# Palletizing robot arm for filled bags

**Who needs it and why**
- Feed mills, seed merchants and small cement works stack 40 kg bags by hand all shift.
- They order from our catalogue and have no robot engineers. The arm, its bag gripper and whatever it stands on arrive as one product.

**Product**
- A four-axis palletizing robot arm with a gripper for bags. The control cabinet is a separate item.

**Targets**
- Payload at the tool face: 80 kg, gripper included. Bags to 40 kg, 530 x 330 mm lying flat, paper or woven.
- Places bags 1.0 to 2.0 m from its turning axis, on levels 150 mm to 1.6 m above the floor.
- Serves one conveyor and two pallets: at least 270° of swing, at 130°/s or more.
- Keeps hold of the bag if power or air fails.
- Floor area at most 1 x 1 m, supply cables apart.
- Mass at most 1,000 kg complete, for a small fork truck.

**Must fit**
- Roller conveyor: 50 mm rollers at 82 mm pitch.
- Tool face to ISO 9409-1-125-6-M10, so that buyers can fit other grippers.
- Concrete floor, M16 anchors.
- 400 V three-phase, air at 6 bar.

**Environment**
- Dusty indoor halls. Motors, gearing and plugs to IP54.

**Volume, cost and maker**
- 300 a year.
- Cost to make: €24,000 without the cabinet.
- We are a machine builder with our own machining and assembly shop. Tooling for any one piece may cost €15,000 at most. Two fitters with one hoist build each robot.

# The design

## What a 40 kg bag asks of the arm

The gripper will weigh about 33 kg, so gripper and bag make 73 of the 80 kg. I size for 80. The drives I choose swing at 148°/s, or 2.58 rad/s. At 2.47 m, the arm's full reach, that pulls outward with 2.583² × 2.474 = 16.5 m/s², more than gravity. This sideways pull sets the gripper and the levelling gear; weight at full reach sets the shoulder drive.

## Shoulder height

The tines sweep 418 mm below the tool face, which is 114 mm below the wrist pivot. To lay a bag at 1.6 m with 100 mm of lift, the pivot must rise to about 2.23 m.

With the base on the floor, the shoulder would be at 500 mm. At 2.0 m out the pivot would then be 2.34 m from the shoulder, and the arms span 2.05 m. So the robot stands 720 mm up, with its shoulder at 1,220 mm. A taller cast base would do this too, but a welded frame of 80 x 80 x 5 mm tube costs less and needs no pattern.

The arms are 1,050 and 1,130 mm long, with 190 mm from wrist pivot to tool axis. The four corners of the working area need the lower arm from 32° back to 67° forward, and 42° to 118° between the arms. The ranges are 40° back to 80° forward, and 35° to 140°. That leaves one gap between the inner corners: 1.0 m out, with the wrist pivot at shoulder height, the arms would have to close to 30°.

## Keeping the bag level

Four axes leave no drive for tilt. With 80 kg about 0.4 m below the wrist pivot, the swing tips the wrist outward and the weight takes back a part: 80 × 16.5 × 0.4 − 80 × 9.81 × 0.19 = 379 N m. A toothed belt on wheels of 100 mm radius would pull 3.8 kN and stretch. Two links and a rocker at the elbow form two parallelograms instead; at full reach the upper link has a lever of 279 mm and carries 1.4 kN.

The price is a dead point. At 22° above level the upper link's lever is down to 99 mm, so the controller stops the upper arm there.

The elbow motor could sit at the shoulder and work through a push rod. At the elbow, motor and reducer weigh 46 kg and cost the shoulder about 440 N m, a tenth of its rating. That is cheaper than a third set of links.

## Four drives

Each axis has a bought servo motor with brake and a cycloidal reducer with its own main bearings.

- **J1, swing:** 22 N m × 133 × 0.8 gives 2,340 N m, with a 4,900 N m peak. The stretched, loaded arm has an estimated 810 kg m², so it reaches full speed in 0.43 s. The reducer's bearing takes 12,700 N m of tilt; the shoulder's peak puts an estimated 11,200 on it.
- **J2, shoulder:** the links keep the wrist from turning, so the load acts at the pivot: 80 × 9.81 × 2.05 = 1,610 N m. With the arm's own weight it is about 3,500. The drive is rated 4,350.
- **J3, elbow:** about 1,300 N m at full reach, against 2,000.
- **J4, tool:** bag and gripper, about 4 kg m², reach 299°/s in 0.2 s with 104 N m, against 165.

The cost aim decides the sharing: J1 and J3 use the same motor, and J1, J2 and J3 the same input gear.

## Castings, links and pivots

At 300 a year, and with €15,000 for a tool, the large pieces are sand castings. They get 1.5° of draft, 3 mm of machining stock and, where they are hollow, openings that carry the cores.

Base and turret are grey iron. The lower arm is ductile iron, because each swing bends it both ways. Upper arm and wrist are A356 aluminium: a kilogram at the wrist costs J2 20 N m. Reducer bolts go at least 2.5 diameters into the aluminium. Each link is of the same kind of metal as the arm beside it, iron or aluminium, so both grow alike with heat and the tool stays level.

Links and rocker turn on pairs of 30 x 55 x 17 taper roller bearings. The links pull 67 mm beside the rocker's pair, so that pair stands back to back, with 47 mm between its load centres.

The pivot pins and the wrist shaft are turned from 42CrMo4. Brackets and gripper plates are laser-cut, and stand tubes and gripper beams are sawn.

## Holding the bag

Suction would need 660 N / 0.3 of friction plus 392 N of weight, or 2.6 kN. Porous bags allow perhaps 0.2 bar, so the pad would cover three quarters of the bag, and a power cut would drop it.

I use two swinging ladders of eight tines. Each tine is 18 mm wide and enters the 32 mm gap between rollers. At full swing the bag pushes the outer jaw with 660 N about 0.175 m below its shaft, or 116 N m. A 50 mm cylinder at 6 bar pulls 990 N on a 95 mm lever, which gives only 94 N m. So each cylinder has an end lock of 2,000 N, which holds 190 N m without air. The valve's spring shuts the jaws when current fails.

Along the ladders, friction alone wouldn't hold the bag. In a power cut J1's brake of 24 N m slows it at 24 × 133 / 810 × 2.47 = 9.7 m/s², which takes 390 N; friction gives 0.3 × (392 + 660) = 316 N. So a web of 3 mm stainless sheet is welded into the corner of each ladder's two end tines, as a bag stop. Even the 660 N of a full swing would put only 330 N on each, which bends the sheet with about 80 MPa of the 210 it bears.

The bag stops lie within the width of their tines, so they pass between the rollers too. Beside stacked bags they fill only room that the tines have just passed through. They stand 571 mm apart, so a 530 mm bag must lie within 20 mm of the gripper's middle. To spare the bag's ends, the robot turns the ladders across the arm for a fast swing, and starts and brakes it gently.

## Cables through the turning axis

A motor on J1's axis would force ten leads round the outside. I set it 125 mm off the axis, where it drives a hollow reducer through a centre gear. The leads rise through a 52 mm tube. They twist 160° over 0.55 m, or 291° a metre; the cable is rated for 360°.

## End stops

J1 meets a steel pin that bends. Its 4.8 kN m over 33° absorbs the 2.7 kJ of the loaded arm at full speed, and the pin is then replaced. J2 and J3 have polyurethane stops.

## Assembly and service

The two fitters hoist units in turn: base onto stand, J1 reducer, turret, J2 reducer, lower arm, upper arm with its reducer, rocker and rear link, wrist, upper link. The gripper is built aside. Motors come off without opening the arm, but those of J2 and J3 take their brakes with them, so the arm must first be slung or propped. Gauge pins in reamed holes reset each axis's zero, and grease goes in through plugs.

The cable loop hangs 119 mm below the base, so a robot off its stand needs blocks of 120 mm or more.

## Check against the brief

- **Payload 80 kg, bags 40 kg:** not met yet. At full reach the drives carry it, J2 with 3,500 of 4,350 N m and J3 with 1,300 of 2,000, but the lower arm's head must be thickened first, as told below.
- **Working area:** missed in part. The four corners are reached, but at 1.0 m out the levels between about 0.36 and 1.0 m are not, because the arms close only to 35°. From 1.1 m out, every level is met. J3 and its stop must let the arms close to 30°; whether arms, wrist and leads then clear each other has to be worked out.
- **Swing:** met, 320° at 148°/s, with the motor at 3,290 of 3,500 rpm.
- **Bag size:** met; the ladders stand 376 mm apart, the tines span 592 mm and the bag stops leave 571 mm between them.
- **Hold on power or air failure:** met by calculation once the jaws are shut and locked; the jaws hold the bag across the ladders, and the bag stops along them.
- **Floor area:** met; feet 820 mm square, connectors 11 mm beyond. The robot must be anchored: its weight resists 890 × 9.81 × 0.41 = 3.6 kN m, against 11.2.
- **Mass:** 890 kg by estimate, to be weighed. The base has fork pockets 102 mm wide and 68 high.
- **Conveyor, tool face, supplies:** met; the tines have the rollers' 82 mm pitch and 7 mm of room on each side, the face has six M10 on a 125 mm circle, and motors and cylinders are sized for 400 V and 6 bar.
- **Anchors:** two M16 fit each foot, in 18 mm holes. Their hold isn't shown: it must be worked out for the buyer's concrete, with 11.2 kN m of tilt and the 24 kN m of J1's stop.
- **IP54:** to be tested. It covers motors, gearing, pivots and plugs; base and arms are open castings that drain.
- **Tooling and labour:** patterns and drill jigs, and units for one hoist; tooling not costed. Each pattern set must be priced against the €15,000 before release.
- **€24,000:** not costed; the parts list and the hours must be added up before we release the robot. Shared motors and gears, passive links, the tube stand and air-driven jaws serve it.

Weak spots, all still open:

- The lower arm's head sees an estimated 134 MPa, reversing with each swing, where the iron bears 140 to 160. This needs a fatigue test. The head must also be thickened until it sees at most 140 / 1.5 = 93 MPa, which adds load on J2 and energy at J1's stop. That pin takes 4.8 × 0.576 = 2.76 kJ, barely more than the 2.70 it meets now, so it must be sized again. A thicker pin alone isn't the answer: this one already brakes the arm with 110 kN × 0.222 m = 24 kN m, five times J1's peak, and the head has to bear that too. Head and stop must be worked out together.
- The stops of J2 and J3 catch an overrun at teaching speed, not at full speed. Buffers for that don't fit between turret and arm: the load alone brings 0.5 × 80 × (2.05 × 2.583)² = 1,120 J to J2's. So I give the cabinet safety-rated monitoring of both axes, which drops their brakes early enough for the arm to meet a stop at teaching speed at most. Its limits follow from the braking angles, which are still to be measured.
- The leads outside the turret clear the base only at their set lengths. J2's two hang free from the rear port to their plugs and pass above the earth screws, where a slack one could snag. They need a clip on the turret.

The model that follows doesn't have these changes yet. We won't release the robot before the gap at 1.0 m, the lower arm's head, J1's stop pin and J2's leads are put right, and the monitoring of J2 and J3 is set and tested.

design.py (build123d, millimetres) builds the pieces and their assembly, and ends with product, the parts list, where each made piece names the folder of its shop programs. Its other words: bodies: what moves as one, the first standing still; joins: how the copies of a body hold; joints: a tree, each at 0 in the pose drawn; loops: pins that close a linkage; couples: gears, screws, belts and cables; cables: drawn only; order: each copy with the way it comes from, and how far; show: about six seconds of the product at work; stands: false if it is held, hung or bolted down; mounted: what a wall, door or bench holds; yearly: how many are made in a year; spec: the ratings, loads, sizes and flows of such a product; drives: what moves each axis; tools: tool points with their payload. Part 1 of 5:

FILE: design.py
"""Four-axis bag palletizer, 80 kg, on its stand, with a pneumatic fork gripper."""

import functools
import math
from collections import namedtuple

from build123d import *


# ---------------------------------------------------------------- axes
# The arm points to -x. A link's own frame has X along it, Y up or to the rear, and Z across the arm, away from the motors.
SHOULDER_OUT, SHOULDER_UP = 235, 1220  # J2 from J1 and from the floor
LOWER_LEN, UPPER_LEN, WRIST_OUT = 1050, 1130, 190
LEAN, DIP, JAW_YAW = 26.5, 6.5, -5
REAR_CRANK, FRONT_CRANK = (-345, 160), (250, 208)  # short sides of the two parallelograms: forward, up
DRAFT, STOCK, LEAD_IN = 1.5, 3, 0.8  # castings: degrees, machining stock; chamfer of bores and spigots
EDGE_BREAK = 0.4  # cut edges that a hand meets are broken by so much, or tumbled

# ---------------------------------------------------------------- screws: class 12.9 on reducers, motors and stops, 8.8 elsewhere; all but the earth screws are set with sealing threadlocker
Thread = namedtuple("Thread", "pitch clear sink head key")  # clearance hole, counterbore, head diameter, hexagon key
M = {3: Thread(0.5, 3.4, 6.5, 5.5, 2.5), 4: Thread(0.7, 4.5, 8, 7, 3), 5: Thread(0.8, 5.5, 9.5, 8.5, 4), 6: Thread(1, 6.6, 11, 10, 5),
     8: Thread(1.25, 9, 14.5, 13, 6), 10: Thread(1.5, 11, 17.5, 16, 8), 12: Thread(1.75, 13.5, 20, 18, 10), 16: Thread(2, 17.5, 26, 24, 14)}

# ---------------------------------------------------------------- static seals and end stops
CORD, GLAND_DEPTH, GLAND_W = 2, 1.5, 2.7  # O-rings on the spigots, squeezed 25 %
GASKET_T, GASKET_SEAT = 2, 1.6  # flat rubber, free and squeezed
# J1 meets a steel pin that bends: 4.8 kN m over 33 degrees takes the 2.7 kJ of the loaded arm at full speed and reach, with 110 kN on a lug that bears 170
STOP_PIN_D, STOP_PIN_UP, STOP_PIN_IN, STOP_PIN_FLOOR, STOP_PIN_NECK, STOP_PAD_D, STOP_PAD_H = 40, 77, 56, 10, 36, 56, 34
J2_FORWARD, J2_BACK, J2_BUFFER_D, J2_BUFFER_H, J2_BUFFER_STUD = 85, 45, 40, 30, 14  # J2 meets a polyurethane buffer at each end: degrees from upright, sizes
STOP_BUSH, STOP_D, STOP_H = (17, 24), 44, 20  # J3's two lugs meet a steel bush in a polyurethane sleeve, which an M16 screw clamps

# ---------------------------------------------------------------- dowels, and the reamed holes that a gauge pin lines up to set each encoder's zero
DOWEL_IN, GAUGE_D, GAUGE_DEPTH = 10, 10, 16
J1_GAUGE_OUT, J1_GAUGE_TURN = 208, 55  # through the turret's floor into the base, with the arm pointing forward
J2_GAUGE_OUT, J2_GAUGE_TURN, J2_ZERO = 190, 82, 38  # through the foot's stop lug into an ear of the shoulder, with the lower arm so far back
J3_GAUGE_OUT, J3_GAUGE_TURN = 153, 280  # through the hub's pad into the lower arm's, with the arms square
J4_GAUGE_D, J4_GAUGE_DEPTH, J4_GAUGE_UP = 6, 10, -32  # in the far side of wrist and flange, one over the other

# ---------------------------------------------------------------- stand
STAND_W, STAND_H, STAND_T, STAND_HOLE = 720, 700, 20, 420
LEG, LEG_WALL, LEG_R, LOW_RAIL_UP = 80, 5, 8, 160
LEG_AT, FOOT_W, FOOT_T, ANCHOR_AT, ANCHOR_D = (STAND_W - LEG) / 2, 180, 15, 58, 18
LEG_LEN, RAIL_LEN = STAND_H - STAND_T - FOOT_T, STAND_W - 2 * LEG
PAD_W, PAD_T, PAD_AT, PAD_R = 145, 20, 250, 50
BASE_DOWEL_AT, BASE_DOWEL_D, BASE_DOWEL_LEN, BASE_DOWEL_IN = 229, 12, 32, 14  # two dowels locate the base
STUD_NEAR, STUD_FAR, STUD_LEN = 215, 290, 90  # two M16 studs at each corner
CORNERS = [(1, 1), (-1, 1), (-1, -1), (1, -1)]
STUDS = [(sx * a, sy * b) for sx, sy in CORNERS for a, b in ((STUD_NEAR, STUD_FAR), (STUD_FAR, STUD_NEAR))]

# ---------------------------------------------------------------- base, from its underside
BASE_UP = STAND_H + PAD_T
BASE_W, BASE_R, BASE_FOOT, BASE_TOP, BASE_NECK, BASE_WALL = 640, 80, 24, 168, 183, 16
CONE_LOW, CONE_HIGH = (333, 160, 308), (247, 62, 296)  # radius, and the middle of the corners of the flat sides
FORK_WAY = (188, 290, 80, 148)  # fork pockets: inner and outer wall, floor, roof
BOX_FACE, BOX_W, BOX_LOW, BOX_HIGH, BOX_WALL = 336, 180, 40, 192, 18
PANEL_T, PANEL_MID, BOX_TOP, STUD_SEAT = 4, (BOX_LOW + BOX_HIGH) / 2, BOX_HIGH + 4, BASE_FOOT - 2
PANEL_SCREWS = [(sx * 81, y) for sx in (-1, 1) for y in (-64, 0, 64)]
Socket = namedtuple("Socket", "at cut screws flange hood")  # heavy-duty connectors of two sizes, which can't be swapped
POWER_SOCKET, SIGNAL_SOCKET = Socket(-44, (35, 66), (32, 83), (43, 93), 73), Socket(44, (35, 52), (32, 70), (43, 80), 60)  # 10B and 6B
SOCKET_SEAT = PANEL_T + GASKET_SEAT
AIR_IN_AT, BULKHEAD_HOLE, SEAL_RING_D = (0, -46), 14.5, 18
AIR_IN_SEAT = SOCKET_SEAT
BOARD_W, BOARD_H, BOARD_T, BOARD_UP, BOARD_HOLES, BOARD_PLUG, STANDOFF = 42, 86, 1.6, 10, [(0, -39), (0, 39)], (12, -36), 12
CELL_AT, CELL_PINS, HOLDER_HOLE, HOLDER_PEGS = 10, (-21, 31), 2.64, [(-6, 2.75), (6, 49.23)]  # two AA holders, Keystone 2460: pegs from the plus pin
COVER, COVER_WALL, COVER_FLOOR, COVER_R, COVER_POST, LEAD_HOLE = (48, 92), 2, 3, 3, 18, 8  # shuts the board off from the open base
COVER_DEEP, COVER_WASHER = STANDOFF + BOARD_T + COVER_POST - GASKET_SEAT, (3.2, 7, 0.5)  # nylon washers seal its screws
J1_STOP_AT, J1_STOP_BOSS_R, J1_STOP_WELL = 222, 38, (58, 104, 14)  # the well gives the pin room to bend
EARTH_AT, BOND_AT, PANEL_BOND_AT, EARTH_BOSS_D, EARTH_UP, EARTH_THREAD = (274, 70), (314, 70), (58, 51), 30, BOX_TOP + 4, 13  # faced and left bare of paint
BASE_CLIP_AT, BASE_CLIP_UP = (195, 31), 97
LOOP_R, TWIST_LOW = BASE_CLIP_AT[0] / 3, -35  # from that clip the bundle hangs in a loop inside the stand's top frame: its bends, and where it starts up J1's axis
SOLE_AT, SOLE_R, SOLE_UP, JACK_AT, JACK_DIMPLE = 248, 68, 2, 262, (22, 6)  # machined soles under the corners, each with an M8 jacking hole

# ---------------------------------------------------------------- drives
Plug = namedtuple("Plug", "thread pitch nut barrel up out")  # power and encoder plugs have different threads, so that none fits another's socket
SHOULDER_PLUG, ARM_PLUG, WRIST_PLUG, ENCODER_PLUG = Plug(40, 1.5, 46, 34, 30, 66), Plug(23, 1, 28, 22, 24, 44), Plug(17, 1, 21, 16, 22, 36), Plug(12, 1, 15, 11, 22, 30)
Motor = namedtuple("Motor", "flange plate spigot circle screw shaft reach key length cap draw plug")
BIG_MOTOR = Motor(150, 16, 130, 165, 10, 28, 58, 8, 263, 80, 8, SHOULDER_PLUG)
MID_MOTOR = BIG_MOTOR._replace(length=222, plug=ARM_PLUG)
SMALL_MOTOR = Motor(80, 9, 70, 90, 5, 19, 35, 6, 165, 56, 5, WRIST_PLUG)
SPIGOT_H, SPIGOT_PLAY, CASE_PLAY = 4, 0.04, 0.18  # spigots that centre a pinion or the tool fit closely; the large cases lie in milled seats, and their screws hold them
RING_PRESS, BUSH_PRESS = 0.02, 0.04  # interference of a bearing's turning ring, and of a bush
# Lengths from the motor's flange. way: the cored hole that it passes; bore: that hole, bored with the reducer's seat as the datum of the motor's seat
Pinion = namedtuple("Pinion", "module teeth shank start neck_at neck face end seal seal_at way bore")
BIG_PINION = Pinion(2, 17, 45, 7, 86, 28, 103, 121, 62, 14, 54, 58)
SMALL_PINION = Pinion(1, 20, 30, 6, 39, 16.5, 51, 61, 47, 10, 39, 43)
J1_PINION, NEEDLE_END, NEEDLE_W = BIG_PINION._replace(way=50, bore=55), 82, 20  # it meshes on one side only, so its shank runs in a needle bearing NK 45/20
BACKLASH, SEAL_W = 0.12, 7
# The pinion's and a crank's teeth together divide by the number of cranks, so that all cranks mesh in phase.
Reducer = namedtuple("Reducer", "pinion teeth cranks pins gear_at carrier body flange length back face circle screw screws bolt_circle bolt bolt_turns bolt_len bolt_in dowel dowel_out")
J2_RV = Reducer(BIG_PINION, 49, 3, 54, 4, 236, 268, 312, 102, 66, 94, 292, 10, 20, 210, 12, (-23, -11.5, 0, 11.5, 23), 100, 18, 10, 78)
J3_RV = Reducer(BIG_PINION, 40, 3, 54, 34, 204, 224, 256, 118, 86, 110, 240, 8, 16, 176, 10, (-24, -12, 0, 12, 24), 130, 26, 10, 69)  # bolts go 2.5 d into the aluminium castings, whose threads then bear 1.3 times the full preload even as cast
J4_RV = Reducer(SMALL_PINION, 40, 2, 40, 8, 104, 126, 160, 58, 32, 52, 144, 6, 12, 84, 8, (-25, 0, 25), 65, 20, 6, 29)
PILOT_STEP, PILOT_H = 8, 4  # the carrier's pilot: wider than the carrier, and deep in its seat
J2_MOTOR_Z, J3_MOTOR_Z, J4_MOTOR_UP = -155, -105, 13
J2_SEAT = J2_MOTOR_Z + BIG_PINION.face - J2_RV.gear_at
J3_SEAT = J3_MOTOR_Z + BIG_PINION.face - J3_RV.gear_at
J4_SEAT = J4_MOTOR_UP - SMALL_PINION.face + J4_RV.gear_at
# J1, hollow: heights from the base's neck
J1_FLANGE, J1_FLANGE_T, J1_BODY, J1_CARRIER, J1_LOW, J1_TOP, J1_RATIO = 384, 32, 332, 320, -62, 69, 21
J1_CASE_CIRCLE, J1_CASE_SCREWS, J1_BOLT_CIRCLE, J1_THREAD = 358, 16, 284, 21
J1_MOTOR_TURN = 30  # from the near side toward the rear
J1_BOLT_TURNS = [J1_MOTOR_TURN + 45 + 90 * k + t for k in range(4) for t in (-15, 0, 15)]
J1_DOWEL_D, J1_DOWEL_TURN = 10, J1_MOTOR_TURN + 90
J1_SLOT_LEN, J1_SLOT_W, J1_SLOT_DEPTH = 12, J1_DOWEL_D + SPIGOT_PLAY, DOWEL_IN + 1  # the spigot centres the turret, and the dowel only clocks it, in a radial slot
HUB_D, HUB_BORE, HUB_UP, WHEEL_CIRCLE = 124, 72, 7, 102  # the reducer's input hub; its top over the turret's seat
WHEEL_TEETH, WHEEL_BORE, WHEEL_LOW, WHEEL_FACE, WHEEL_TOP, WHEEL_SINK = 108, 78, 4, 12, 28, 9
J1_MOTOR_OUT = BIG_PINION.module * (BIG_PINION.teeth + WHEEL_TEETH) / 2
TUBE_D, TUBE_BORE, TUBE_NECK, TUBE_FLANGE, TUBE_FLANGE_T, TUBE_CIRCLE, TUBE_LOW, TUBE_BEARING_W, TUBE_GLAND = 60, 52, 65, 92, 6, 79, -132, 10, 50

# ---------------------------------------------------------------- turret, from its seat on the J1 reducer
NECK_UP = BASE_UP + BASE_NECK
TURRET_UP = NECK_UP + J1_TOP
DISH_R, DISH_WALL, DISH_LOW, DISH_FLOOR, DISH_RIM = 231, 14, -5, 33, 120
J1_LUG, J1_LUG_LOW = (-J1_STOP_AT, 0, 36, 64), -40  # the lug that meets the base's stop at 164 degrees
CHIN = [(12, 150), (52, 196), (122, 256), (194, 302)]  # height, and how far forward the middle of its round nose lies
CHIN_R = 100
DRUM_R, DRUM_NEAR, DRUM_FAR, DRUM_FLOOR, DRUM_RIM, DRUM_BORE = 153, -100, 8, -87, 12, 276
CHAMBER_R, CHAMBER_UP, DOME_R, DOME_UP, TUBE_SEAT = 114, 38, 128, 54, 58
J1_MOTOR_UP = WHEEL_FACE - 1 + BIG_PINION.end
MOTOR_PAD = 156
FOOT_SWEEP = 216  # room for the lower arm's foot
WEB_FOOT, WEB_POCKET = [(-135, -216, 6), (-53, -212, 6)], [(-76, -180, 19), (-4, -177, 18)]  # the shoulder's web stands flat on the dish's floor and dome
STAY_RIB = [(-100, -30, 45), (-214, -60, -66), (-240, -132, 6), (-240, -214, 6), (-100, -214, 6)]  # it ties the shoulder back to the J1 motor's pad
STAY_RIB_Z = (-58, -96)  # its far and near face
CABLE_PORT_D, CABLE_PORT_UP, CABLE_PORT_Y = 52, 70, 0
J2_BUFFER_AT, ANVIL_Z, ANVIL_HEEL = ((-184, 82), (190, 66)), (44, 106), (-146, -224)  # where the buffers meet the lower arm's hood and lug; the block that carries them
DISH_MARK, DISH_RIB, DISH_RIB_T = (-14, 34, 58, 26), [(-53, -214), (-122, -86)], 16  # oval pad: middle and size; rib from the near wall to the shoulder's web
RIM_CLIP_ROUND, RIM_CLIP_TURN = 45, 280  # the J2 loop starts on the rim behind the rear link's post: how far round from the rear, and its clip's turn
TWIST_TOP, ARCH_R, ARCH_TURN = 270, 60, 15  # a clip holds the bundle on J1's axis, and it arches down behind the J1 motor
STRAP_W, STRAP_T, STRAP_R, STRAP_SCREWS = 30, 5, 5, (70, 95)  # that clip's bracket: width, thickness, inner bend radius, screws behind J1
STRAP_SINK, STRAP_PLAY, STRAP_RUN_OUT = 3, 0.4, 45  # its seat in the far face of the rear link's post, open to the front
POST_PASS, POST_PASS_DIP = (162, 63, 179), 20  # where the arm's six leads pass that post, and their slope
PLUG_D, PLUG_LEN, PLUG_DIMPLE = 8, 8, (20, 6)  # grease plugs, M8 x 1 taper; the well where a port enters a seat
J1_PORTS, J2_PORTS, J3_PORT, J4_PORTS, FOOT_PORT, HEAD_PORT = [(60, 45), (-45, 60)], [(-6, 98), (-6, -98)], (-67, -67), [(-50, 0), (50, 0)], (0, 70), (LOWER_LEN, 84)
TOOLING_D = 5.5  # holes by which a casting is screwed to the mill's table
DRAIN_CIRCLE, DRAIN_TURNS = 412, (5, 80, 105, 130, 238, 263, 345)

# ---------------------------------------------------------------- passive pivots, from the outer face of the lug
LUG_Z, LUG_T, EYE_GAP, EYE_T, EYE_R = 83, 40, 3, 54, 42
LINK_Z = LUG_Z + LUG_T + EYE_GAP
ROCKER_Z = LINK_Z + EYE_T + EYE_GAP
PIN_D, PIN_SEAL_D, SEAL_BORE, SEAL_LAND, LUG_CORE = 40, 35, 47, 10, 32
BEARING_D, BEARING_OD, BEARING_T, BEARING_CUP = 30, 55, 17, 13  # taper roller bearing 32006
CAP_D, CAP_T, CAP_CIRCLE, PIN_CIRCLE, CAP_SINK, CAP_ROOM = 82, 8, 68, 26, 5.5, 46
WASHER_D, WASHER_T, PIN_GLAND = 35, 4, 20
SHIM_BORE, SHIM_T = 45, 1  # DIN 988, picked at assembly for 0.04 of preload on each pair of bearings
BEARING_AT = LUG_T + EYE_GAP + SEAL_LAND
PIN_LEN = BEARING_AT + 2 * BEARING_T - 0.5
# The links pull 67 beside the rocker's bearings, which therefore stand back to back and apart: 47 between their load centres, 4.8 kN on the nearer one at rest
ROCKER_SPREAD, ROCKER_SHOULDER, CONE_SPACER_D, CONE_SHIM_D = 20, 47, 37, 42
ROCKER_T = EYE_T + ROCKER_SPREAD
TONGUE, CHEEK_IN, CHEEK_OUT, CHEEK_R = 42, 45, 77, 47  # wrist pivot, from the middle plane
SLEEVE_D, SLEEVE_LEN, WRIST_CAP_D, WRIST_CAP_CIRCLE = 40, 12, 90, 73

# ---------------------------------------------------------------- lower arm
# Rows: along; front, edge of the near face at the front, height where that chamfer ends; rear, edge of the near face at the rear; far face
LOWER_ROWS = [(-45, -197, -168, 72, 122, 96, 198), (80, -200, -134, 78, 110, 56, 198), (200, -205, -139, 88, 72, 2, 196),
              (320, -206, -149, 110, 40, -29, 192), (440, -184, -139, 112, 42, -29, 187), (560, -159, -118, 102, 56, -15, 182),
              (680, -143, -100, 100, 74, 6, 179), (800, -128, -88, 100, 92, 26, 177), (920, -114, -76, 100, 102, 44, 176), (1040, -106, -70, 100, 106, 52, 176)]
LOWER_NEAR, LOWER_STEP, LOWER_PARTING, LOWER_WALL, LOWER_REAR_EDGE = 45, 78, 135, 10, 82
CREASE = [(560, -152), (694, -83), (795, -6), (870, 80), (905, 150)]  # the near face steps back beyond this line
FOOT_R, FOOT_FACE, FOOT_FLOOR, FOOT_WELL = 168, J2_SEAT + J2_RV.face, 70, 157
HEAD_R, HEAD_FACE, HEAD_FLOOR, HEAD_WELL = 138, J3_SEAT + J3_RV.face, 102, 129
HEAD_BOSS_R, HEAD_POCKET_R, SPOT = 66, 53, 2
HEAD_RIM, FOOT_RIM = HEAD_FLOOR + 4, FOOT_FLOOR + 4
GUSSET_END, GUSSET_R, HEAD_GUSSET_H, FOOT_GUSSET_H, FOOT_GUSSET_TURN = -14, 60, 42, 58, 157  # gussets run both walls down onto the head's rim, and the rear wall onto the foot's
SIDE_WINDOW, FRONT_WINDOW = (535, -60, 100, 68), (112, 74, 34)  # middle and size; along and size
HARNESS_PORT, HOOD_BAY = (62, 50), (-157, 60, 64, 85)  # the plugs pass both; the bay lies open to the foot's well: middle, size, end
HOOD_CLIP_AT, HOOD_CLIP_Z, HOOD_CLIP_TURN = (-22, -166), LOWER_PARTING - HOOD_BAY[2] / 2, -45  # the clip aims the loop inward, which keeps it off the base when the arm leans forward
HEAD_CLIP_AT, HEAD_CLIP_Z = (LOWER_LEN + 48, -62), HEAD_FLOOR + 2  # the clip stays under the upper link's way
FOOT_PAD, FOOT_PAD_FACE = (138, -128, 44, 52), LOWER_NEAR - 4  # at the foot's front: middle and size
AXIS_MARKS = [(258, -72, LOWER_NEAR), (872, 10, LOWER_STEP)]
J2_LUG_FACE, J2_STOP_LUG = 6, [(4, 150, 4), (72, 140, 4), (46, 206, 6), (4, 208, 4)]
J3_STOP_OUT, J3_STOP_TURN, J3_STOP_FACE = 168, 60, 100

# ---------------------------------------------------------------- upper arm
# Rows: along; top; underside; half width; chamfer
UPPER_ROWS = [(0, 141, -132, 70, 14), (140, 138, -101, 70, 18), (280, 125, -77, 68, 23), (420, 107, -62, 65, 25), (560, 91, -54, 62, 24),
              (700, 78, -49, 58, 20), (840, 67, -46, 54, 15), (980, 55, -43, 49, 12), (1120, 40, -39, 41, 10)]
UPPER_WALL, HUB_R, HUB_HALF, HUB_BORE_R, HUB_POCKET = 10, 143, 70, 131, (112, -72)
UPPER_WINDOWS, UPPER_WINDOW = [(728, 20, -1), (728, 20, 1), (256, 60, 1), (960, 6, 1)], (54, 48)
UPPER_PADS = [(942, -2, 84, 30, -58, 180), (246, 70, 62, 34, -74, 225), (84, 104, 40, 26, -74, 30)]  # for the conduit's clips: middle, size, face, turn
J3_MOTOR_TURN, J3_LUGS = 315, [(221, 1), (84, -1)]  # the lugs meet the stop at 30 and 145 degrees between the arms

# ---------------------------------------------------------------- levelling links and rocker
REAR_BOW, REAR_W, REAR_T, REAR_WEB, REAR_POCKET_W, REAR_POCKETS = 72, 74, 40, 12, 46, [(72, 462), (588, 978)]
TIE_W, TIE_T, TIE_WEB, TIE_POCKET, TIE_PITCH, TIE_POCKETS, TIE_MID = 46, 30, 12, (166, 28), 198, 5, 35
ROCKER_HUB_R, ROCKER_WEB, ROCKER_HOLES = 62, 14, [(150, 152), (-200, 132), (55, 90)]
LINK_HOLE_IN, MOUTH = 105, 2  # the links' tooling holes from their eyes; a cast lead-in where a bore runs out

# ---------------------------------------------------------------- wrist, from J4 at the height of the wrist pivot
CUP_R, CUP_WALL, CUP_LOW, CUP_RIM, CUP_FLOOR, CUP_HIGH = 95, 10, -55, 52, 0, 115
WRIST_PAD, SHELF_AT, SHELF_UP, SHELF_PAD, SHELF_SCREWS = 84, -20, -14, -98, (-22, 22)
SHELF_W, SHELF_OUT, SHELF_HIGH, SHELF_HOLES, SHELF_HOLE_OUT, SHELF_SCREW_UP = 104, 40, 30, (-32, 0, 32), 26, 17
WRIST_HOLES = [(WRIST_OUT + 35, 150), (64, 28)]  # tooling holes, from the wrist pivot
CUP_DRAINS = [(0, 75), (-75, 0), (0, -75)]
WRIST_CLIP_AT, WRIST_CLIP_TURN, WRIST_MARK = (78, -12), 90, (100, 0, 58, 26)
TOOL_D, TOOL_T, TOOL_PILOT, TOOL_CIRCLE, TOOL_DOWEL, DOWEL_LEN = 160, 32, 80, 125, 10, 20  # ISO 9409-1-125-6-M10
TOOL_DOWN = -J4_SEAT + J4_RV.face + TOOL_T

# ---------------------------------------------------------------- gripper, from the tool flange's face; X runs along the jaws
ADAPTER, ADAPTER_T, ADAPTER_HOLE, RING_H, RING_IN = (256, 160), 15, 64, 13, 6  # a ring centres it on the flange's pilot
BEAM_AT, BEAM_W, BEAM_H, BEAM_LEN, BEAM_TOP, BEAM_CAP_T = 110, 30, 60, 620, -70, 4
SPACER_LEN, SPACER_SCREWS, SPACER_WASHER = 130, (-45, 0, 45), (6.4, 17, 3)
SLOT_LIP, SLOT_NUT_LEN, SLOT_NUT_T, SLOT_NUT_NECK = 2.2, 20, 5.6, 1.6
SPACER_H = -BEAM_TOP - ADAPTER_T
DECK_T, DECK_W, DECK_IN, DECK_OUT, DECK_EAR, DECK_SCREWS = 8, 330, 96, 285, (202, 196, 250), (125, 265)
DECK_TOP = BEAM_TOP - BEAM_H
DECK_SLOT = (34, 185)  # for the lever: width, and where it ends
BLOCK_AT, BLOCK_H, BLOCK_BOLTS, BLOCK_FOOT = 146, 33.3, 95, 14  # pillow block UCP204
SHAFT_D, SHAFT_LEN, SHAFT_OUT, SHAFT_UP = 20, 400, 160, DECK_TOP - DECK_T - BLOCK_H
SWING_AT, SWING_T, SWING_R, SWING_LEG, CROSS_PIN, CROSS_PIN_LEN = 183, 15, 22, 20, 6, 40
LEVER_LEN, LEVER_T, LEVER_TILT, CLEVIS_PIN = 100, 15, 45, 16
SHAFT_MID_D, SHAFT_MID_LEN, LEVER_PIN = 25, 260, 8  # the lever drives both swing arms, so its pin and the shaft between the journals are thicker
JAW_SPLAY = 32
LADDER_OUT, RAIL_DOWN, RAIL, LADDER_LEN = 38, (80, 146), 15, 594  # inner face of the rails from the shaft; their middles along the ladder
TINES, TINE_PITCH, TINE_W, TINE_T, TINE_BEND, TINE_R, TINE_LEG, TINE_TIP = 8, 82, 18, 10, 72, 20, 100, 112
BAG_STOP_TOP, BAG_STOP_TIP, BAG_STOP_CORNER, BAG_STOP_R = 22, 100, (-95, -55), 3  # webs in the end tines: where they start down the leg and end along the tip; free corner; rounding
CYL_SLOPE, CYL_STROKE, CYL_E, CYL_BODY, CYL_PIN_OUT, TRUNNION_D, TRUNNION_W = 8, 50, 64, 156, 101, 16, 75  # ISO 15552, 50 x 50; flat enough to turn under the raised upper arm
BRACKET_T, BRACKET_FOOT, BRACKET_SCREWS, BUSH_D = 15, 50, 30, 18
BUFFER_AT, BUFFER_D, BUFFER_H, TAB_W, TAB_IN, TAB_FLAT, TAB_LEN, TAB_BEND, TAB_SCREW = 230, 25, 30, 36, 196, 57, 40, 55, 206
SHEET_T, SHEET_R = 3, 3  # brackets: thickness, inner bend radius
SWITCH_AT, SWITCH_W, SWITCH_DROP, SWITCH_FOOT, SWITCH_SCREWS = (-76, 210), 30, 73, 44, (-34, -20)  # bracket of the jaw's proximity switch
VALVE_AT, VALVE_SCREWS = -38, (-14, 14)


def side(x, z, angle=0):
    """A frame on a level axis of the arm: X points forward, raised by the angle; Z lies across."""
    return Location(Plane((x, 0, z), (-math.cos(math.radians(angle)), 0, math.sin(math.radians(angle))), (0, 1, 0)))


def levelled(frame, angle=0):
    return side(frame.position.X, frame.position.Z, angle)


def polar(diameter, turns):
    return [(diameter / 2 * math.cos(math.radians(a)), diameter / 2 * math.sin(math.radians(a))) for a in turns]


def ring(diameter, count, start=0):
    return polar(diameter, [start + 360 * k / count for k in range(count)])


FLIP = Rot(180, 0, 0)
SHOULDER = side(-SHOULDER_OUT, SHOULDER_UP)
LOWER = levelled(SHOULDER, 90 + LEAN)
ELBOW = levelled(LOWER * Pos(LOWER_LEN, 0))
UPPER = levelled(ELBOW, -DIP)
WRIST_PIVOT = levelled(UPPER * Pos(UPPER_LEN, 0))
REAR_LINK = levelled(SHOULDER * Pos(*REAR_CRANK), 90 + LEAN)
UPPER_LINK = levelled(ELBOW * Pos(*FRONT_CRANK), -DIP)
BASE, TURRET = Pos(0, 0, BASE_UP), Pos(0, 0, TURRET_UP)
WRIST = Pos(WRIST_PIVOT.position) * Pos(-WRIST_OUT, 0, 0)
GRIPPER = WRIST * Pos(0, 0, -TOOL_DOWN) * Rot(0, 0, JAW_YAW)
# the same axes in the frames of the base, the turret and the wrist
BOX = Location(Plane((BOX_FACE, 0, PANEL_MID), (0, 1, 0), (1, 0, 0)))
DRUM = side(-SHOULDER_OUT, SHOULDER_UP - TURRET_UP)
J1_PAD = Rot(0, 0, J1_MOTOR_TURN) * Pos(0, -J1_MOTOR_OUT, J1_MOTOR_UP) * FLIP
STRAP_SEAT = Location(Plane((0, LUG_Z + LUG_T, TWIST_TOP), (1, 0, 0), (0, -1, 0)))
J3_STOP = Pos(LOWER_LEN, 0) * Rot(0, 0, J3_STOP_TURN) * Pos(J3_STOP_OUT, 0)
FORK = side(WRIST_OUT, 0)
J4_PAD = Pos(0, 0, J4_MOTOR_UP) * FLIP
J4_DOWN = Pos(0, 0, J4_SEAT) * FLIP
J2_BUFFERS = [Rot(0, 0, 90 + lean) * Pos(face - J2_BUFFER_H, y, z) * Rot(0, 90, 0) for lean, face, (y, z) in zip((-J2_FORWARD, J2_BACK), (LOWER_ROWS[0][0], 0), J2_BUFFER_AT)]
RIM_CLIP_AT = polar(2 * DISH_R - DISH_WALL, [RIM_CLIP_ROUND])[0]
J1_GAUGE, J1_DOWEL = polar(2 * J1_GAUGE_OUT, [J1_GAUGE_TURN]), polar(J1_BOLT_CIRCLE, [J1_DOWEL_TURN])
FOOT_GAUGE, DRUM_GAUGE = polar(2 * J2_GAUGE_OUT, [J2_GAUGE_TURN]), polar(2 * J2_GAUGE_OUT, [J2_GAUGE_TURN + 90 + J2_ZERO])
HUB_GAUGE, HEAD_GAUGE = polar(2 * J3_GAUGE_OUT, [J3_GAUGE_TURN]), [(LOWER_LEN + x, y) for x, y in polar(2 * J3_GAUGE_OUT, [J3_GAUGE_TURN - 90])]


# ================================================================ features
CUT = Mode.SUBTRACT


def disc(d, z0, z1, mode=Mode.ADD):
    """A round boss or bore about Z, at each of the present locations."""
    with Locations((0, 0, (z0 + z1) / 2)):
        Cylinder(d / 2, abs(z1 - z0), mode=mode)


def block(x0, x1, y0, y1, z0, z1, mode=Mode.ADD):
    with Locations(((x0 + x1) / 2, (y0 + y1) / 2, (z0 + z1) / 2)):
        Box(abs(x1 - x0), abs(y1 - y0), abs(z1 - z0), mode=mode)


def turned(*profile):
    """A body of revolution about Z through (diameter, z) points."""
    return Solid.revolve(Face(Wire.make_polygon([(d / 2, 0, z) for d, z in profile])), 360, Axis.Z)


def seat(d, mouth, floor):
    """Cuts a bore with a lead-in at its mouth."""
    way = math.copysign(LEAD_IN, floor - mouth)
    add(turned((0, mouth), (d + 2 * LEAD_IN, mouth), (d, mouth + way), (d, floor), (0, floor)), mode=CUT)


def gland(d, z):
    """Cuts an O-ring's groove in a spigot that enters a bore of d."""
    add(turned((d - 2 * GLAND_DEPTH, z - GLAND_W / 2), (d + 1, z - GLAND_W / 2), (d + 1, z + GLAND_W / 2), (d - 2 * GLAND_DEPTH, z + GLAND_W / 2)), mode=CUT)


def drill_depth(size, depth):
    return depth + 2 * M[size].pitch


def tapped(size, spots, mouth, depth):
    """Cuts blind threads from the face at mouth; the depth has the sign of their way."""
    way, core = math.copysign(1, depth), size - M[size].pitch
    floor = mouth + way * drill_depth(size, abs(depth))
    with Locations(*spots):
        add(turned((0, mouth), (size, mouth), (size, mouth + depth), (core, mouth + depth), (core, floor), (0, floor + way * 0.18 * core)), mode=CUT)


def holes(d, spots, z0, z1):
    with Locations(*spots):
        disc(d, z0, z1, CUT)


def reamed(d, spots, mouth, depth):
    """Cuts blind holes for pins; the drill goes a little deeper than the reamer."""
    way, drill = math.copysign(1, depth), d - 0.2
    with Locations(*spots):
        add(turned((0, mouth), (d, mouth), (d, mouth + depth), (drill, mouth + depth), (drill, mouth + depth + way), (0, mouth + depth + way * (1 + 0.18 * drill))), mode=CUT)


def belt(*circles):
    """The face inside a band round circles (x, y, r), taken anticlockwise; a negative radius is a hollow."""
    runs = []
    for (x0, y0, r0), (x1, y1, r1) in zip(circles, circles[1:] + circles[:1]):
        a = math.atan2(y1 - y0, x1 - x0) - math.acos((r0 - r1) / math.hypot(x1 - x0, y1 - y0))
        runs.append((Vector(x0 + r0 * math.cos(a), y0 + r0 * math.sin(a)), Vector(x1 + r1 * math.cos(a), y1 + r1 * math.sin(a))))
    edges = []
    for (a, b), (c, _) in zip(runs, runs[1:] + runs[:1]):
        edges += [Edge.make_line(a, b), Edge.make_tangent_arc(b, (b - a).normalized(), c)]
    return Face(Wire(edges))


def oblong(x, y, length, width, r):
    return [(x + sx * (length / 2 - r), y + sy * (width / 2 - r), r) for sx, sy in CORNERS]


def oval(x, y, length, width):
    return belt((x - (length - width) / 2, y, width / 2), (x + (length - width) / 2, y, width / 2))


def drafted(face, root, end, edge=0, draft=DRAFT):
    """A boss or pocket that narrows from its root to its end, where its edge is rounded."""
    start = Pos(0, 0, root) * face if end > root else Pos(0, 0, root) * -face
    body = Solid.extrude_taper(start, (0, 0, end - root), draft)
    return body.fillet(edge, body.edges().group_by(Axis.Z)[-1 if end > root else 0]) if edge else body


def circle(r, x=0, y=0):
    return Pos(x, y) * Face(Wire.make_circle(r))


def parted(face, low, parting, high, edge=0):
    """A cast body, widest at its parting."""
    return drafted(face, parting, low, edge).fuse(drafted(face, parting, high, edge))


def blend(casting, radius):
    """Rounds the root of the boss that was added last."""
    roots = casting.edges(Select.NEW)
    fillet([edge for edge in casting.part.edges() if edge in roots and edge.is_interior], radius)


def facets(x, corners):
    """A section across X through (y, z, r) corners, each rounded by its r."""
    points, edges = [Vector(x, y, z) for y, z, _ in corners], []
    ends = []
    for k, (_, _, r) in enumerate(corners):
        into, out = (points[k] - points[k - 1]).normalized(), (points[(k + 1) % len(points)] - points[k]).normalized()
        back = r * math.tan(math.radians(into.get_angle(out)) / 2)
        ends.append((points[k] - into * back, into, points[k] + out * back, r))
    for (a, way, b, r), following in zip(ends, ends[1:] + ends[:1]):
        edges += ([Edge.make_tangent_arc(a, way, b)] if r else []) + [Edge.make_line(b, following[0])]
    return Wire(edges)


def gear_outline(module, teeth):
    """Involute teeth, 20 degrees, one of them on +X."""
    pitch = module * teeth / 2
    base, root, tip = pitch * math.cos(math.radians(20)), pitch - 1.25 * module, pitch + module
    involute = lambda r: math.tan(math.acos(base / r)) - math.acos(base / r)
    half = lambda r: (math.pi * module / 2 - BACKLASH * module / 2) / (2 * pitch) + involute(pitch) - involute(max(r, base))
    at = lambda r, a: Vector(r * math.cos(a), r * math.sin(a))
    radii = [max(base, root) + (tip - max(base, root)) * k / 4 for k in range(5)]
    edges = []
    for k in range(teeth):
        mid, step = 2 * math.pi * k / teeth, 2 * math.pi / teeth
        rise, fall = [at(r, mid - half(r)) for r in radii], [at(r, mid + half(r)) for r in reversed(radii)]
        edges += [Edge.make_line(at(root, mid - half(root)), rise[0])] if root < base else []
        edges += [Edge.make_spline(rise), Edge.make_three_point_arc(rise[-1], at(tip, mid), fall[0]), Edge.make_spline(fall)]
        edges += [Edge.make_line(fall[-1], at(root, mid + half(root)))] if root < base else []
        edges.append(Edge.make_three_point_arc(at(root, mid + half(root)), at(root, mid + step / 2), at(root, mid + step - half(root))))
    return Face(Wire(edges))


def motor_screws(motor, turn=0):
    return ring(motor.circle, 4, 45 + turn)


def carrier_bolts(rv):
    return polar(rv.bolt_circle, [(k + 0.5) * 360 / rv.cranks + t for k in range(rv.cranks) for t in rv.bolt_turns])


def carrier_dowel(rv):
    return polar(2 * rv.dowel_out, [180 / rv.cranks])


def case_screws(rv):
    return ring(rv.circle, rv.screws, 180 / rv.screws)


def crank_spots(rv):
    return ring(rv.pinion.module * (rv.pinion.teeth + rv.teeth), rv.cranks)


CAP_SCREWS, PIN_SCREWS, WRIST_CAP_SCREWS = ring(CAP_CIRCLE, 6, 30), ring(PIN_CIRCLE, 6), ring(WRIST_CAP_CIRCLE, 6, 30)
CAP_THREAD, CLIP_THREAD = 12, 14


def motor_seat(motor, pinion, end, turn=0):
    """Cuts a motor's seat: face, spigot bore, seal bore, the bore beyond it to its end, four threads. The face is z = 0, the casting lies on +Z."""
    disc(1.45 * motor.flange + 10, -STOCK - 1, 0, CUT)
    seat(motor.spigot, 0, SPIGOT_H + 1)
    seat(pinion.seal, SPIGOT_H + 1, pinion.seal_at + SEAL_W)
    disc(pinion.bore, 0, end, CUT)
    tapped(motor.screw, motor_screws(motor, turn), 0, 2 * motor.screw + 3)


def carrier_seat(rv):
    """Cuts the seat of a reducer's carrier at z = 0; the casting lies on -Z."""
    disc(rv.body + 4, PILOT_H, PILOT_H + STOCK + 1, CUT)
    seat(rv.carrier + PILOT_STEP, PILOT_H, 0)
    tapped(rv.bolt, carrier_bolts(rv), 0, -rv.bolt_in - 1.5 * M[rv.bolt].pitch)
    reamed(rv.dowel, carrier_dowel(rv), 0, -DOWEL_IN)


def grease_ports(spots, face, end):
    holes(PLUG_D, spots, face, face + math.copysign(PLUG_LEN + 2, end - face))
    holes(PLUG_D - 1, spots, face, end)


def dimple(spot, face, floor, d=PLUG_DIMPLE[0], draft=10):
    """Cuts a cast well."""
    add(drafted(circle(d / 2, *spot), face, floor, draft=draft), mode=CUT)


def lug_seat(plate_face=2 * EYE_R + 8):
    """Cuts a lug for a pivot pin; the pin's plate lies on z = 0."""
    disc(plate_face, -STOCK - 1, 0, CUT)
    seat(PIN_D, 0, LUG_T + 1)
    tapped(5, CAP_SCREWS, 0, CAP_THREAD)


def eye_seat(cap_face=2 * EYE_R + 8):
    """Cuts an eye for a seal and two bearings; the seal's side is z = 0."""
    disc(cap_face, EYE_T, EYE_T + STOCK + 1, CUT)
    seat(BEARING_OD, EYE_T, SEAL_LAND)
    disc(SEAL_BORE, -1, EYE_T, CUT)
    tapped(5, CAP_SCREWS, EYE_T, -CAP_THREAD)


# ================================================================ castings
# Each has a skin, which holds the machining stock, and the rooms that its cores leave.
J1_STOP_LOW = BASE_TOP - STOP_PIN_IN - STOP_PIN_FLOOR


def base_outline(row, z, inset=0):
    radius, x, y = row
    r = 14
    corner = lambda sx, sy: (sx * (x - inset / 2), sy * (y - inset - 2), r)
    return Pos(0, 0, z) * belt((0, 0, radius - inset), corner(1, 1), corner(-1, 1), (0, 0, radius - inset), corner(-1, -1), corner(1, -1))


@functools.cache
def base_skin():
    with BuildPart() as skin:
        loft([base_outline(CONE_LOW, BASE_FOOT), base_outline(CONE_HIGH, BASE_TOP)], ruled=True)
        fillet(skin.edges().group_by(Axis.Z)[-1], 7)
        with BuildSketch() as foot:
            RectangleRounded(BASE_W, BASE_W + 6, BASE_R)
            Circle(CONE_LOW[0] + 6)
            Rectangle(2 * BASE_W, BASE_W + 6, mode=Mode.INTERSECT)
            fillet([v for v in foot.vertices() if abs(abs(v.X) - BASE_W / 2) < 0.1 and abs(v.Y) < BASE_W / 4], 150)
        add(drafted(foot.face(), SOLE_UP, BASE_FOOT, 3))
        for sx, sy in CORNERS:
            add(drafted(circle(SOLE_R, sx * SOLE_AT, sy * SOLE_AT), SOLE_UP + 1, -STOCK, draft=10))
            dimple((sx * JACK_AT, sy * JACK_AT), -STOCK - 1, JACK_DIMPLE[1], JACK_DIMPLE[0])
        add(drafted(circle(J1_FLANGE / 2 + 2), BASE_TOP - 1, BASE_NECK + STOCK))
        box = drafted(belt(*oblong(BOX_FACE - 50, 0, 120, BOX_W + 10, 14)), BASE_FOOT - 4, BOX_TOP, 8)
        add(box.split(Plane.YZ.offset(BOX_FACE), Keep.BOTTOM))
        blend(skin, 3)
        add(drafted(belt(*oblong(J1_STOP_AT + 2, 0, *J1_STOP_WELL)), BOX_TOP + 1, BASE_TOP), mode=CUT)
        add(drafted(circle(STOP_PIN_D / 2 - STOCK, J1_STOP_AT), BASE_TOP + 1, BASE_TOP - STOP_PIN_IN + STOCK), mode=CUT)
        add(drafted(circle(13, *J1_GAUGE[0]), BASE_TOP - 1, BASE_NECK))
        for spot in (EARTH_AT, BOND_AT):
            add(drafted(circle(EARTH_BOSS_D / 2, *spot), BOX_TOP - 1, EARTH_UP + STOCK))
    return skin.part


def fork_pockets(grow=0, length=2 * BASE_W):
    inner, outer, floor, roof = FORK_WAY
    faces = [belt(*oblong(s * (inner + outer) / 2, (floor + roof) / 2, outer - inner + 2 * grow, roof - floor + 2 * grow, 12 + grow)) for s in (-1, 1)]
    return [Solid.extrude(Plane.YZ.offset(-length / 2) * face, (length, 0, 0)) for face in faces]


@functools.cache
def base_room():
    with BuildPart() as room:
        loft([base_outline(CONE_LOW, BASE_FOOT, BASE_WALL + 3), base_outline(CONE_HIGH, BASE_TOP, BASE_WALL + 3)], ruled=True)
        extrude(base_outline(CONE_LOW, BASE_FOOT, BASE_WALL + 3), BASE_FOOT + STOCK, dir=(0, 0, -1))
        block(-BASE_W, BASE_W, -BASE_W, BASE_W, BASE_TOP - 22, BASE_TOP + 1, CUT)
        add(fork_pockets(BASE_WALL - 2), mode=CUT)
        for s in (-1, 1):
            block(-BASE_W, BASE_W, s * (FORK_WAY[0] + 20), s * BASE_W, FORK_WAY[2] - BASE_WALL + 2, BASE_TOP, CUT)
        disc(J1_BODY - 2 * STOCK, 0, BASE_NECK + STOCK)
        block(0, BOX_FACE - 60, BOX_WALL - BOX_W / 2, BOX_W / 2 - BOX_WALL, PANEL_MID - 26, BASE_TOP - 22)
        with Locations(BOX):
            add(Solid.extrude(Pos(0, 0, 12) * belt(*oblong(0, 0, BOX_W - 2 * BOX_WALL, BOX_HIGH - BOX_LOW - 2 * BOX_WALL, 8)), (0, 0, -82)))
        add(drafted(circle(13, *BASE_CLIP_AT), BASE_TOP - 21, BASE_CLIP_UP), mode=CUT)
        add(drafted(circle(J1_STOP_BOSS_R, J1_STOP_AT), BASE_TOP - 21, J1_STOP_LOW, 4), mode=CUT)
    return room.part


JACK_HOLES = [(sx * JACK_AT, sy * JACK_AT) for sx, sy in CORNERS]
BASE_DOWELS = [(s * BASE_DOWEL_AT, s * BASE_DOWEL_AT) for s in (-1, 1)]


def make_base():
    with BuildPart() as base:
        add(base_skin())
        add([base_room(), *fork_pockets()], mode=CUT)
        disc(2 * BASE_W, -STOCK - 1, 0, CUT)
        disc(J1_FLANGE + 10, BASE_NECK, BASE_NECK + STOCK + 1, CUT)
        seat(J1_BODY, BASE_NECK, BASE_TOP - 24)
        tapped(12, ring(J1_CASE_CIRCLE, J1_CASE_SCREWS), BASE_NECK, -J1_THREAD)
        holes(M[16].clear, STUDS, -1, BASE_FOOT + 1)
        holes(32, STUDS, STUD_SEAT, BASE_FOOT + 4)
        with Locations((J1_STOP_AT, 0)):
            seat(STOP_PIN_D, BASE_TOP, BASE_TOP - STOP_PIN_IN)
            disc(M[8].clear, J1_STOP_LOW, BASE_TOP, CUT)
        reamed(GAUGE_D, J1_GAUGE, BASE_NECK, -GAUGE_DEPTH)
        reamed(BASE_DOWEL_D, BASE_DOWELS, 0, BASE_DOWEL_IN)
        holes(EARTH_BOSS_D + 2, [EARTH_AT, BOND_AT], EARTH_UP, EARTH_UP + STOCK + 1)
        for size, spot in ((8, EARTH_AT), (5, BOND_AT)):
            tapped(size, [spot], EARTH_UP, -EARTH_THREAD)
        tapped(6, [BASE_CLIP_AT], BASE_CLIP_UP, CLIP_THREAD)
        holes(8, JACK_HOLES, 0, BASE_FOOT)
        with Locations(BOX):
            tapped(5, PANEL_SCREWS, 0, -CAP_THREAD)
    return base.part


def turret_outline(z, nose, inset=0):
    return Pos(0, 0, z) * belt((0, 0, DISH_R - inset), (-nose, 0, CHIN_R - inset))

def anvil_outline():
    """The block on the dish's floor whose two faces carry the J2 buffers."""
    corner = lambda k, y: (*tuple((J2_BUFFERS[k] * Pos(0, y, -4)).position)[:2], 4)
    return belt(corner(0, J2_BUFFER_D / 2), corner(1, -J2_BUFFER_D / 2), corner(1, J2_BUFFER_D / 2 + 2), (*ANVIL_HEEL, 4), corner(0, -J2_BUFFER_D))


@functools.cache
def turret_skin():
    with BuildPart() as skin:
        loft([turret_outline(*row) for row in CHIN])
        with Locations(DRUM):  # the rim runs level round the dish and climbs into the shoulder's ring
            low = DISH_RIM - (SHOULDER_UP - TURRET_UP)
            add(Solid.extrude(Pos(0, 0, -2 * DISH_R) * belt((0, 0, -low), (-3 * DISH_R, 0, -low)), (0, 0, 4 * DISH_R)), mode=CUT)
        add(turned((0, -STOCK), (J1_CARRIER - 2 * STOCK, -STOCK), (J1_CARRIER - 2 * STOCK + 1, DISH_LOW), (2 * DISH_R - 4, DISH_LOW), (2 * DISH_R + 4, DISH_LOW + 4), (2 * DISH_R + 4, CHIN[0][0] - 1), (2 * DISH_R + 1, CHIN[0][0] + 1), (0, CHIN[0][0] + 1)))
        add(drafted(belt(*oblong(*J1_LUG, 5)), CHIN[0][0] + 12, J1_LUG_LOW))
        add(Solid.extrude(Plane.XZ.offset(DISH_R - 10) * oval(*DISH_MARK), (0, -20, 0)) & Solid.make_cylinder(DISH_R + 2, DISH_RIM))
        add(Solid.make_loft([turret_outline(DISH_FLOOR, CHIN[1][1] - 34, DISH_WALL).outer_wire(), turret_outline(DISH_RIM + 12, CHIN[2][1] - 4, DISH_WALL).outer_wire()]), mode=CUT)
        with Locations(DRUM):
            add(drafted(belt((0, 0, FOOT_SWEEP + 8), (300, 0, FOOT_SWEEP + 8)), DISH_R + 20, DRUM_FAR), mode=CUT)
            add(drafted(circle(DRUM_R), DRUM_FAR, DRUM_NEAR, 4))
            add(drafted(belt((0, 0, DRUM_R - 12), *WEB_FOOT), DRUM_FAR, DRUM_FLOOR + 2))
            add(drafted(belt(*STAY_RIB), *STAY_RIB_Z))
            add(drafted(belt(*WEB_POCKET), DRUM_FAR + 1, DRUM_FLOOR + 24, 6), mode=CUT)
            add(drafted(circle(DRUM_R - DRUM_RIM - 2), DRUM_NEAR - 1, DRUM_FLOOR, 5, 10), mode=CUT)
            add(drafted(belt(*oblong(0, 0, MOTOR_PAD + 4, MOTOR_PAD + 4, 16)), DRUM_FLOOR + 1, J2_MOTOR_Z - STOCK))
            blend(skin, 6)
            for turn in range(4):  # scallops in the pad's sides
                add(Rot(0, 0, 90 * turn) * drafted(belt(*oblong(MOTOR_PAD / 2 + 8, 0, 30, 96, 10)), J2_MOTOR_Z + 14, DRUM_FLOOR - 4, 4), mode=CUT)
            add(drafted(circle(DRUM_BORE / 2 + 2), DRUM_FAR + 1, J2_SEAT + PILOT_H + STOCK), mode=CUT)
            add(drafted(circle(J2_RV.carrier / 2 - 2), J2_SEAT + 10, J2_SEAT + STOCK), mode=CUT)
            for spot in J2_PORTS:
                dimple(spot, J2_SEAT + STOCK + 1, J2_SEAT - PLUG_DIMPLE[1], draft=DRAFT)
            disc(BIG_PINION.way, J2_MOTOR_Z - STOCK, J2_SEAT + STOCK, CUT)
            x, y = REAR_CRANK
            post = belt((x, y, EYE_R + 1.5), (x - 62, DISH_FLOOR - SHOULDER_UP + TURRET_UP + 4, 14), (x + 72, DISH_FLOOR - SHOULDER_UP + TURRET_UP + 4, 14))
            add(drafted(post, LUG_Z + 3, LUG_Z + LUG_T, 4))
            add(drafted(circle(EYE_R, x, y), LUG_Z + 4, LUG_Z - STOCK))
            add(drafted(belt((x, y - EYE_R, 8), (x, DISH_FLOOR - SHOULDER_UP + TURRET_UP + 4, 10)), LUG_Z + 4, LUG_Z - 2, 3))
            add(Solid.extrude(Pos(0, 0, LUG_Z + 3.5) * belt(*oblong(x, y + EYE_R - 6, 40, 16, 3)), (0, 0, LUG_T - 5)))  # the flat that it stands on upside down
            holes(LUG_CORE, [REAR_CRANK], LUG_Z - STOCK, LINK_Z)
            add(drafted(belt((0, 0, DRUM_R - 40), (*DRUM_GAUGE[0], 13)) - circle(DRUM_R - 4), DRUM_FAR - 24, DRUM_FAR))
            add(Solid.extrude(Pos(0, 0, ANVIL_Z[0]) * anvil_outline(), (0, 0, ANVIL_Z[1] - ANVIL_Z[0])))
        add(drafted(belt(*[(x, y, DISH_RIB_T / 2) for x, y in DISH_RIB]), DISH_FLOOR - 1, DISH_RIM))
        add(drafted(circle(DOME_R), DISH_FLOOR - 1, DOME_UP, 8))
        add(drafted(circle(TUBE_FLANGE / 2 + 1), DOME_UP - 1, TUBE_SEAT + STOCK))
        add(Rot(0, 0, J1_MOTOR_TURN) * drafted(belt(*oblong(0, -J1_MOTOR_OUT, MOTOR_PAD - 2, MOTOR_PAD - 2, 16)), DISH_FLOOR - 1, J1_MOTOR_UP + STOCK))
        blend(skin, 5)
        add(drafted(circle(CHAMBER_R + 1), -PILOT_H - STOCK, CHAMBER_UP, 5), mode=CUT)
        disc(TUBE_NECK - 2 * STOCK, 0, TUBE_SEAT + STOCK, CUT)
        with Locations(J1_PAD):
            disc(J1_PINION.way, -STOCK, J1_MOTOR_UP - WHEEL_LOW - 2, CUT)
            disc(BIG_PINION.neck + 6, 0, J1_MOTOR_UP + STOCK, CUT)
        with Locations(Location(Plane.YZ)):
            holes(CABLE_PORT_D, [(CABLE_PORT_Y, CABLE_PORT_UP)], DISH_R - 2 * DISH_WALL, DISH_R + 10)
    return skin.part


def dowel_slot(grow=0):
    return Rot(0, 0, J1_DOWEL_TURN) * oval(J1_BOLT_CIRCLE / 2, 0, J1_SLOT_LEN + 2 * grow, J1_SLOT_W + 2 * grow)


STRAP_THREADS = [(x, 0) for x in STRAP_SCREWS]


def strap_slot(grow=0):
    return belt(*[(x, 0, (STRAP_W + STRAP_PLAY) / 2 + grow) for x in (STRAP_RUN_OUT, STRAP_SCREWS[-1])])


def make_turret():
    with BuildPart() as turret:
        add(turret_skin())
        seat(J1_CARRIER, DISH_LOW, 0)
        tapped(12, polar(J1_BOLT_CIRCLE, J1_BOLT_TURNS), 0, J1_THREAD)
        extrude(dowel_slot(), J1_SLOT_DEPTH, dir=(0, 0, 1), mode=CUT)
        add(drafted(dowel_slot(LEAD_IN), 0, LEAD_IN, draft=45), mode=CUT)
        holes(GAUGE_D, J1_GAUGE, DISH_LOW, DISH_FLOOR)
        disc(TUBE_FLANGE + 4, TUBE_SEAT, TUBE_SEAT + STOCK + 1, CUT)
        seat(TUBE_NECK, TUBE_SEAT, 0)
        tapped(5, ring(TUBE_CIRCLE, 4, 45), TUBE_SEAT, -CAP_THREAD)
        with Locations(J1_PAD):
            motor_seat(MID_MOTOR, J1_PINION, NEEDLE_END)
        with Locations(DRUM * Pos(0, 0, J2_MOTOR_Z)):
            motor_seat(BIG_MOTOR, BIG_PINION, J2_SEAT - J2_MOTOR_Z)
        with Locations(DRUM * Pos(0, 0, J2_SEAT)):
            carrier_seat(J2_RV)
        with Locations(DRUM):
            grease_ports(J2_PORTS, DRUM_FLOOR, J2_SEAT)
            holes(GAUGE_D, DRUM_GAUGE, DRUM_FAR - 24, DRUM_FAR)
            with Locations(*J2_BUFFERS):
                tapped(10, [(0, 0)], 0, -J2_BUFFER_STUD - 3)
        grease_ports(J1_PORTS, DOME_UP, CHAMBER_UP - 1)
        tapped(6, [RIM_CLIP_AT], DISH_RIM, -CLIP_THREAD)
        with Locations(STRAP_SEAT):
            add([Solid.extrude(strap_slot(), (0, 0, STRAP_SINK)), drafted(strap_slot(LEAD_IN), 0, LEAD_IN, draft=45)], mode=CUT)
            tapped(6, STRAP_THREADS, STRAP_SINK, CLIP_THREAD)
        holes(TOOLING_D, polar(DRAIN_CIRCLE, DRAIN_TURNS), DISH_LOW, DISH_FLOOR)
        with Locations(DRUM * Pos(*REAR_CRANK, LUG_Z)):
            lug_seat()
    return turret.part


def lower_section(row, wall=0):
    x, front, front_edge, front_z, rear, rear_edge, far = row
    lean, bevel, r, near = math.tan(math.radians(DRAFT + 0.5)), 22, 7, LOWER_NEAR + wall
    front, rear, far = front + wall, rear - wall, far - wall
    at = lambda y, z, way, radius: (y + way * lean * abs(z - LOWER_PARTING), z, radius)
    return facets(x, [(front_edge + wall / 2, near, r), (rear_edge - wall / 2, near, r), at(rear, LOWER_REAR_EDGE + wall / 2, -1, r), (rear, LOWER_PARTING, 0),
                      at(rear, far - bevel + wall / 2, -1, r), (rear - bevel, far, r), (front + bevel, far, r), at(front, far - bevel + wall / 2, 1, r),
                      (front, LOWER_PARTING, 0), at(front, front_z + wall / 2, 1, r)])
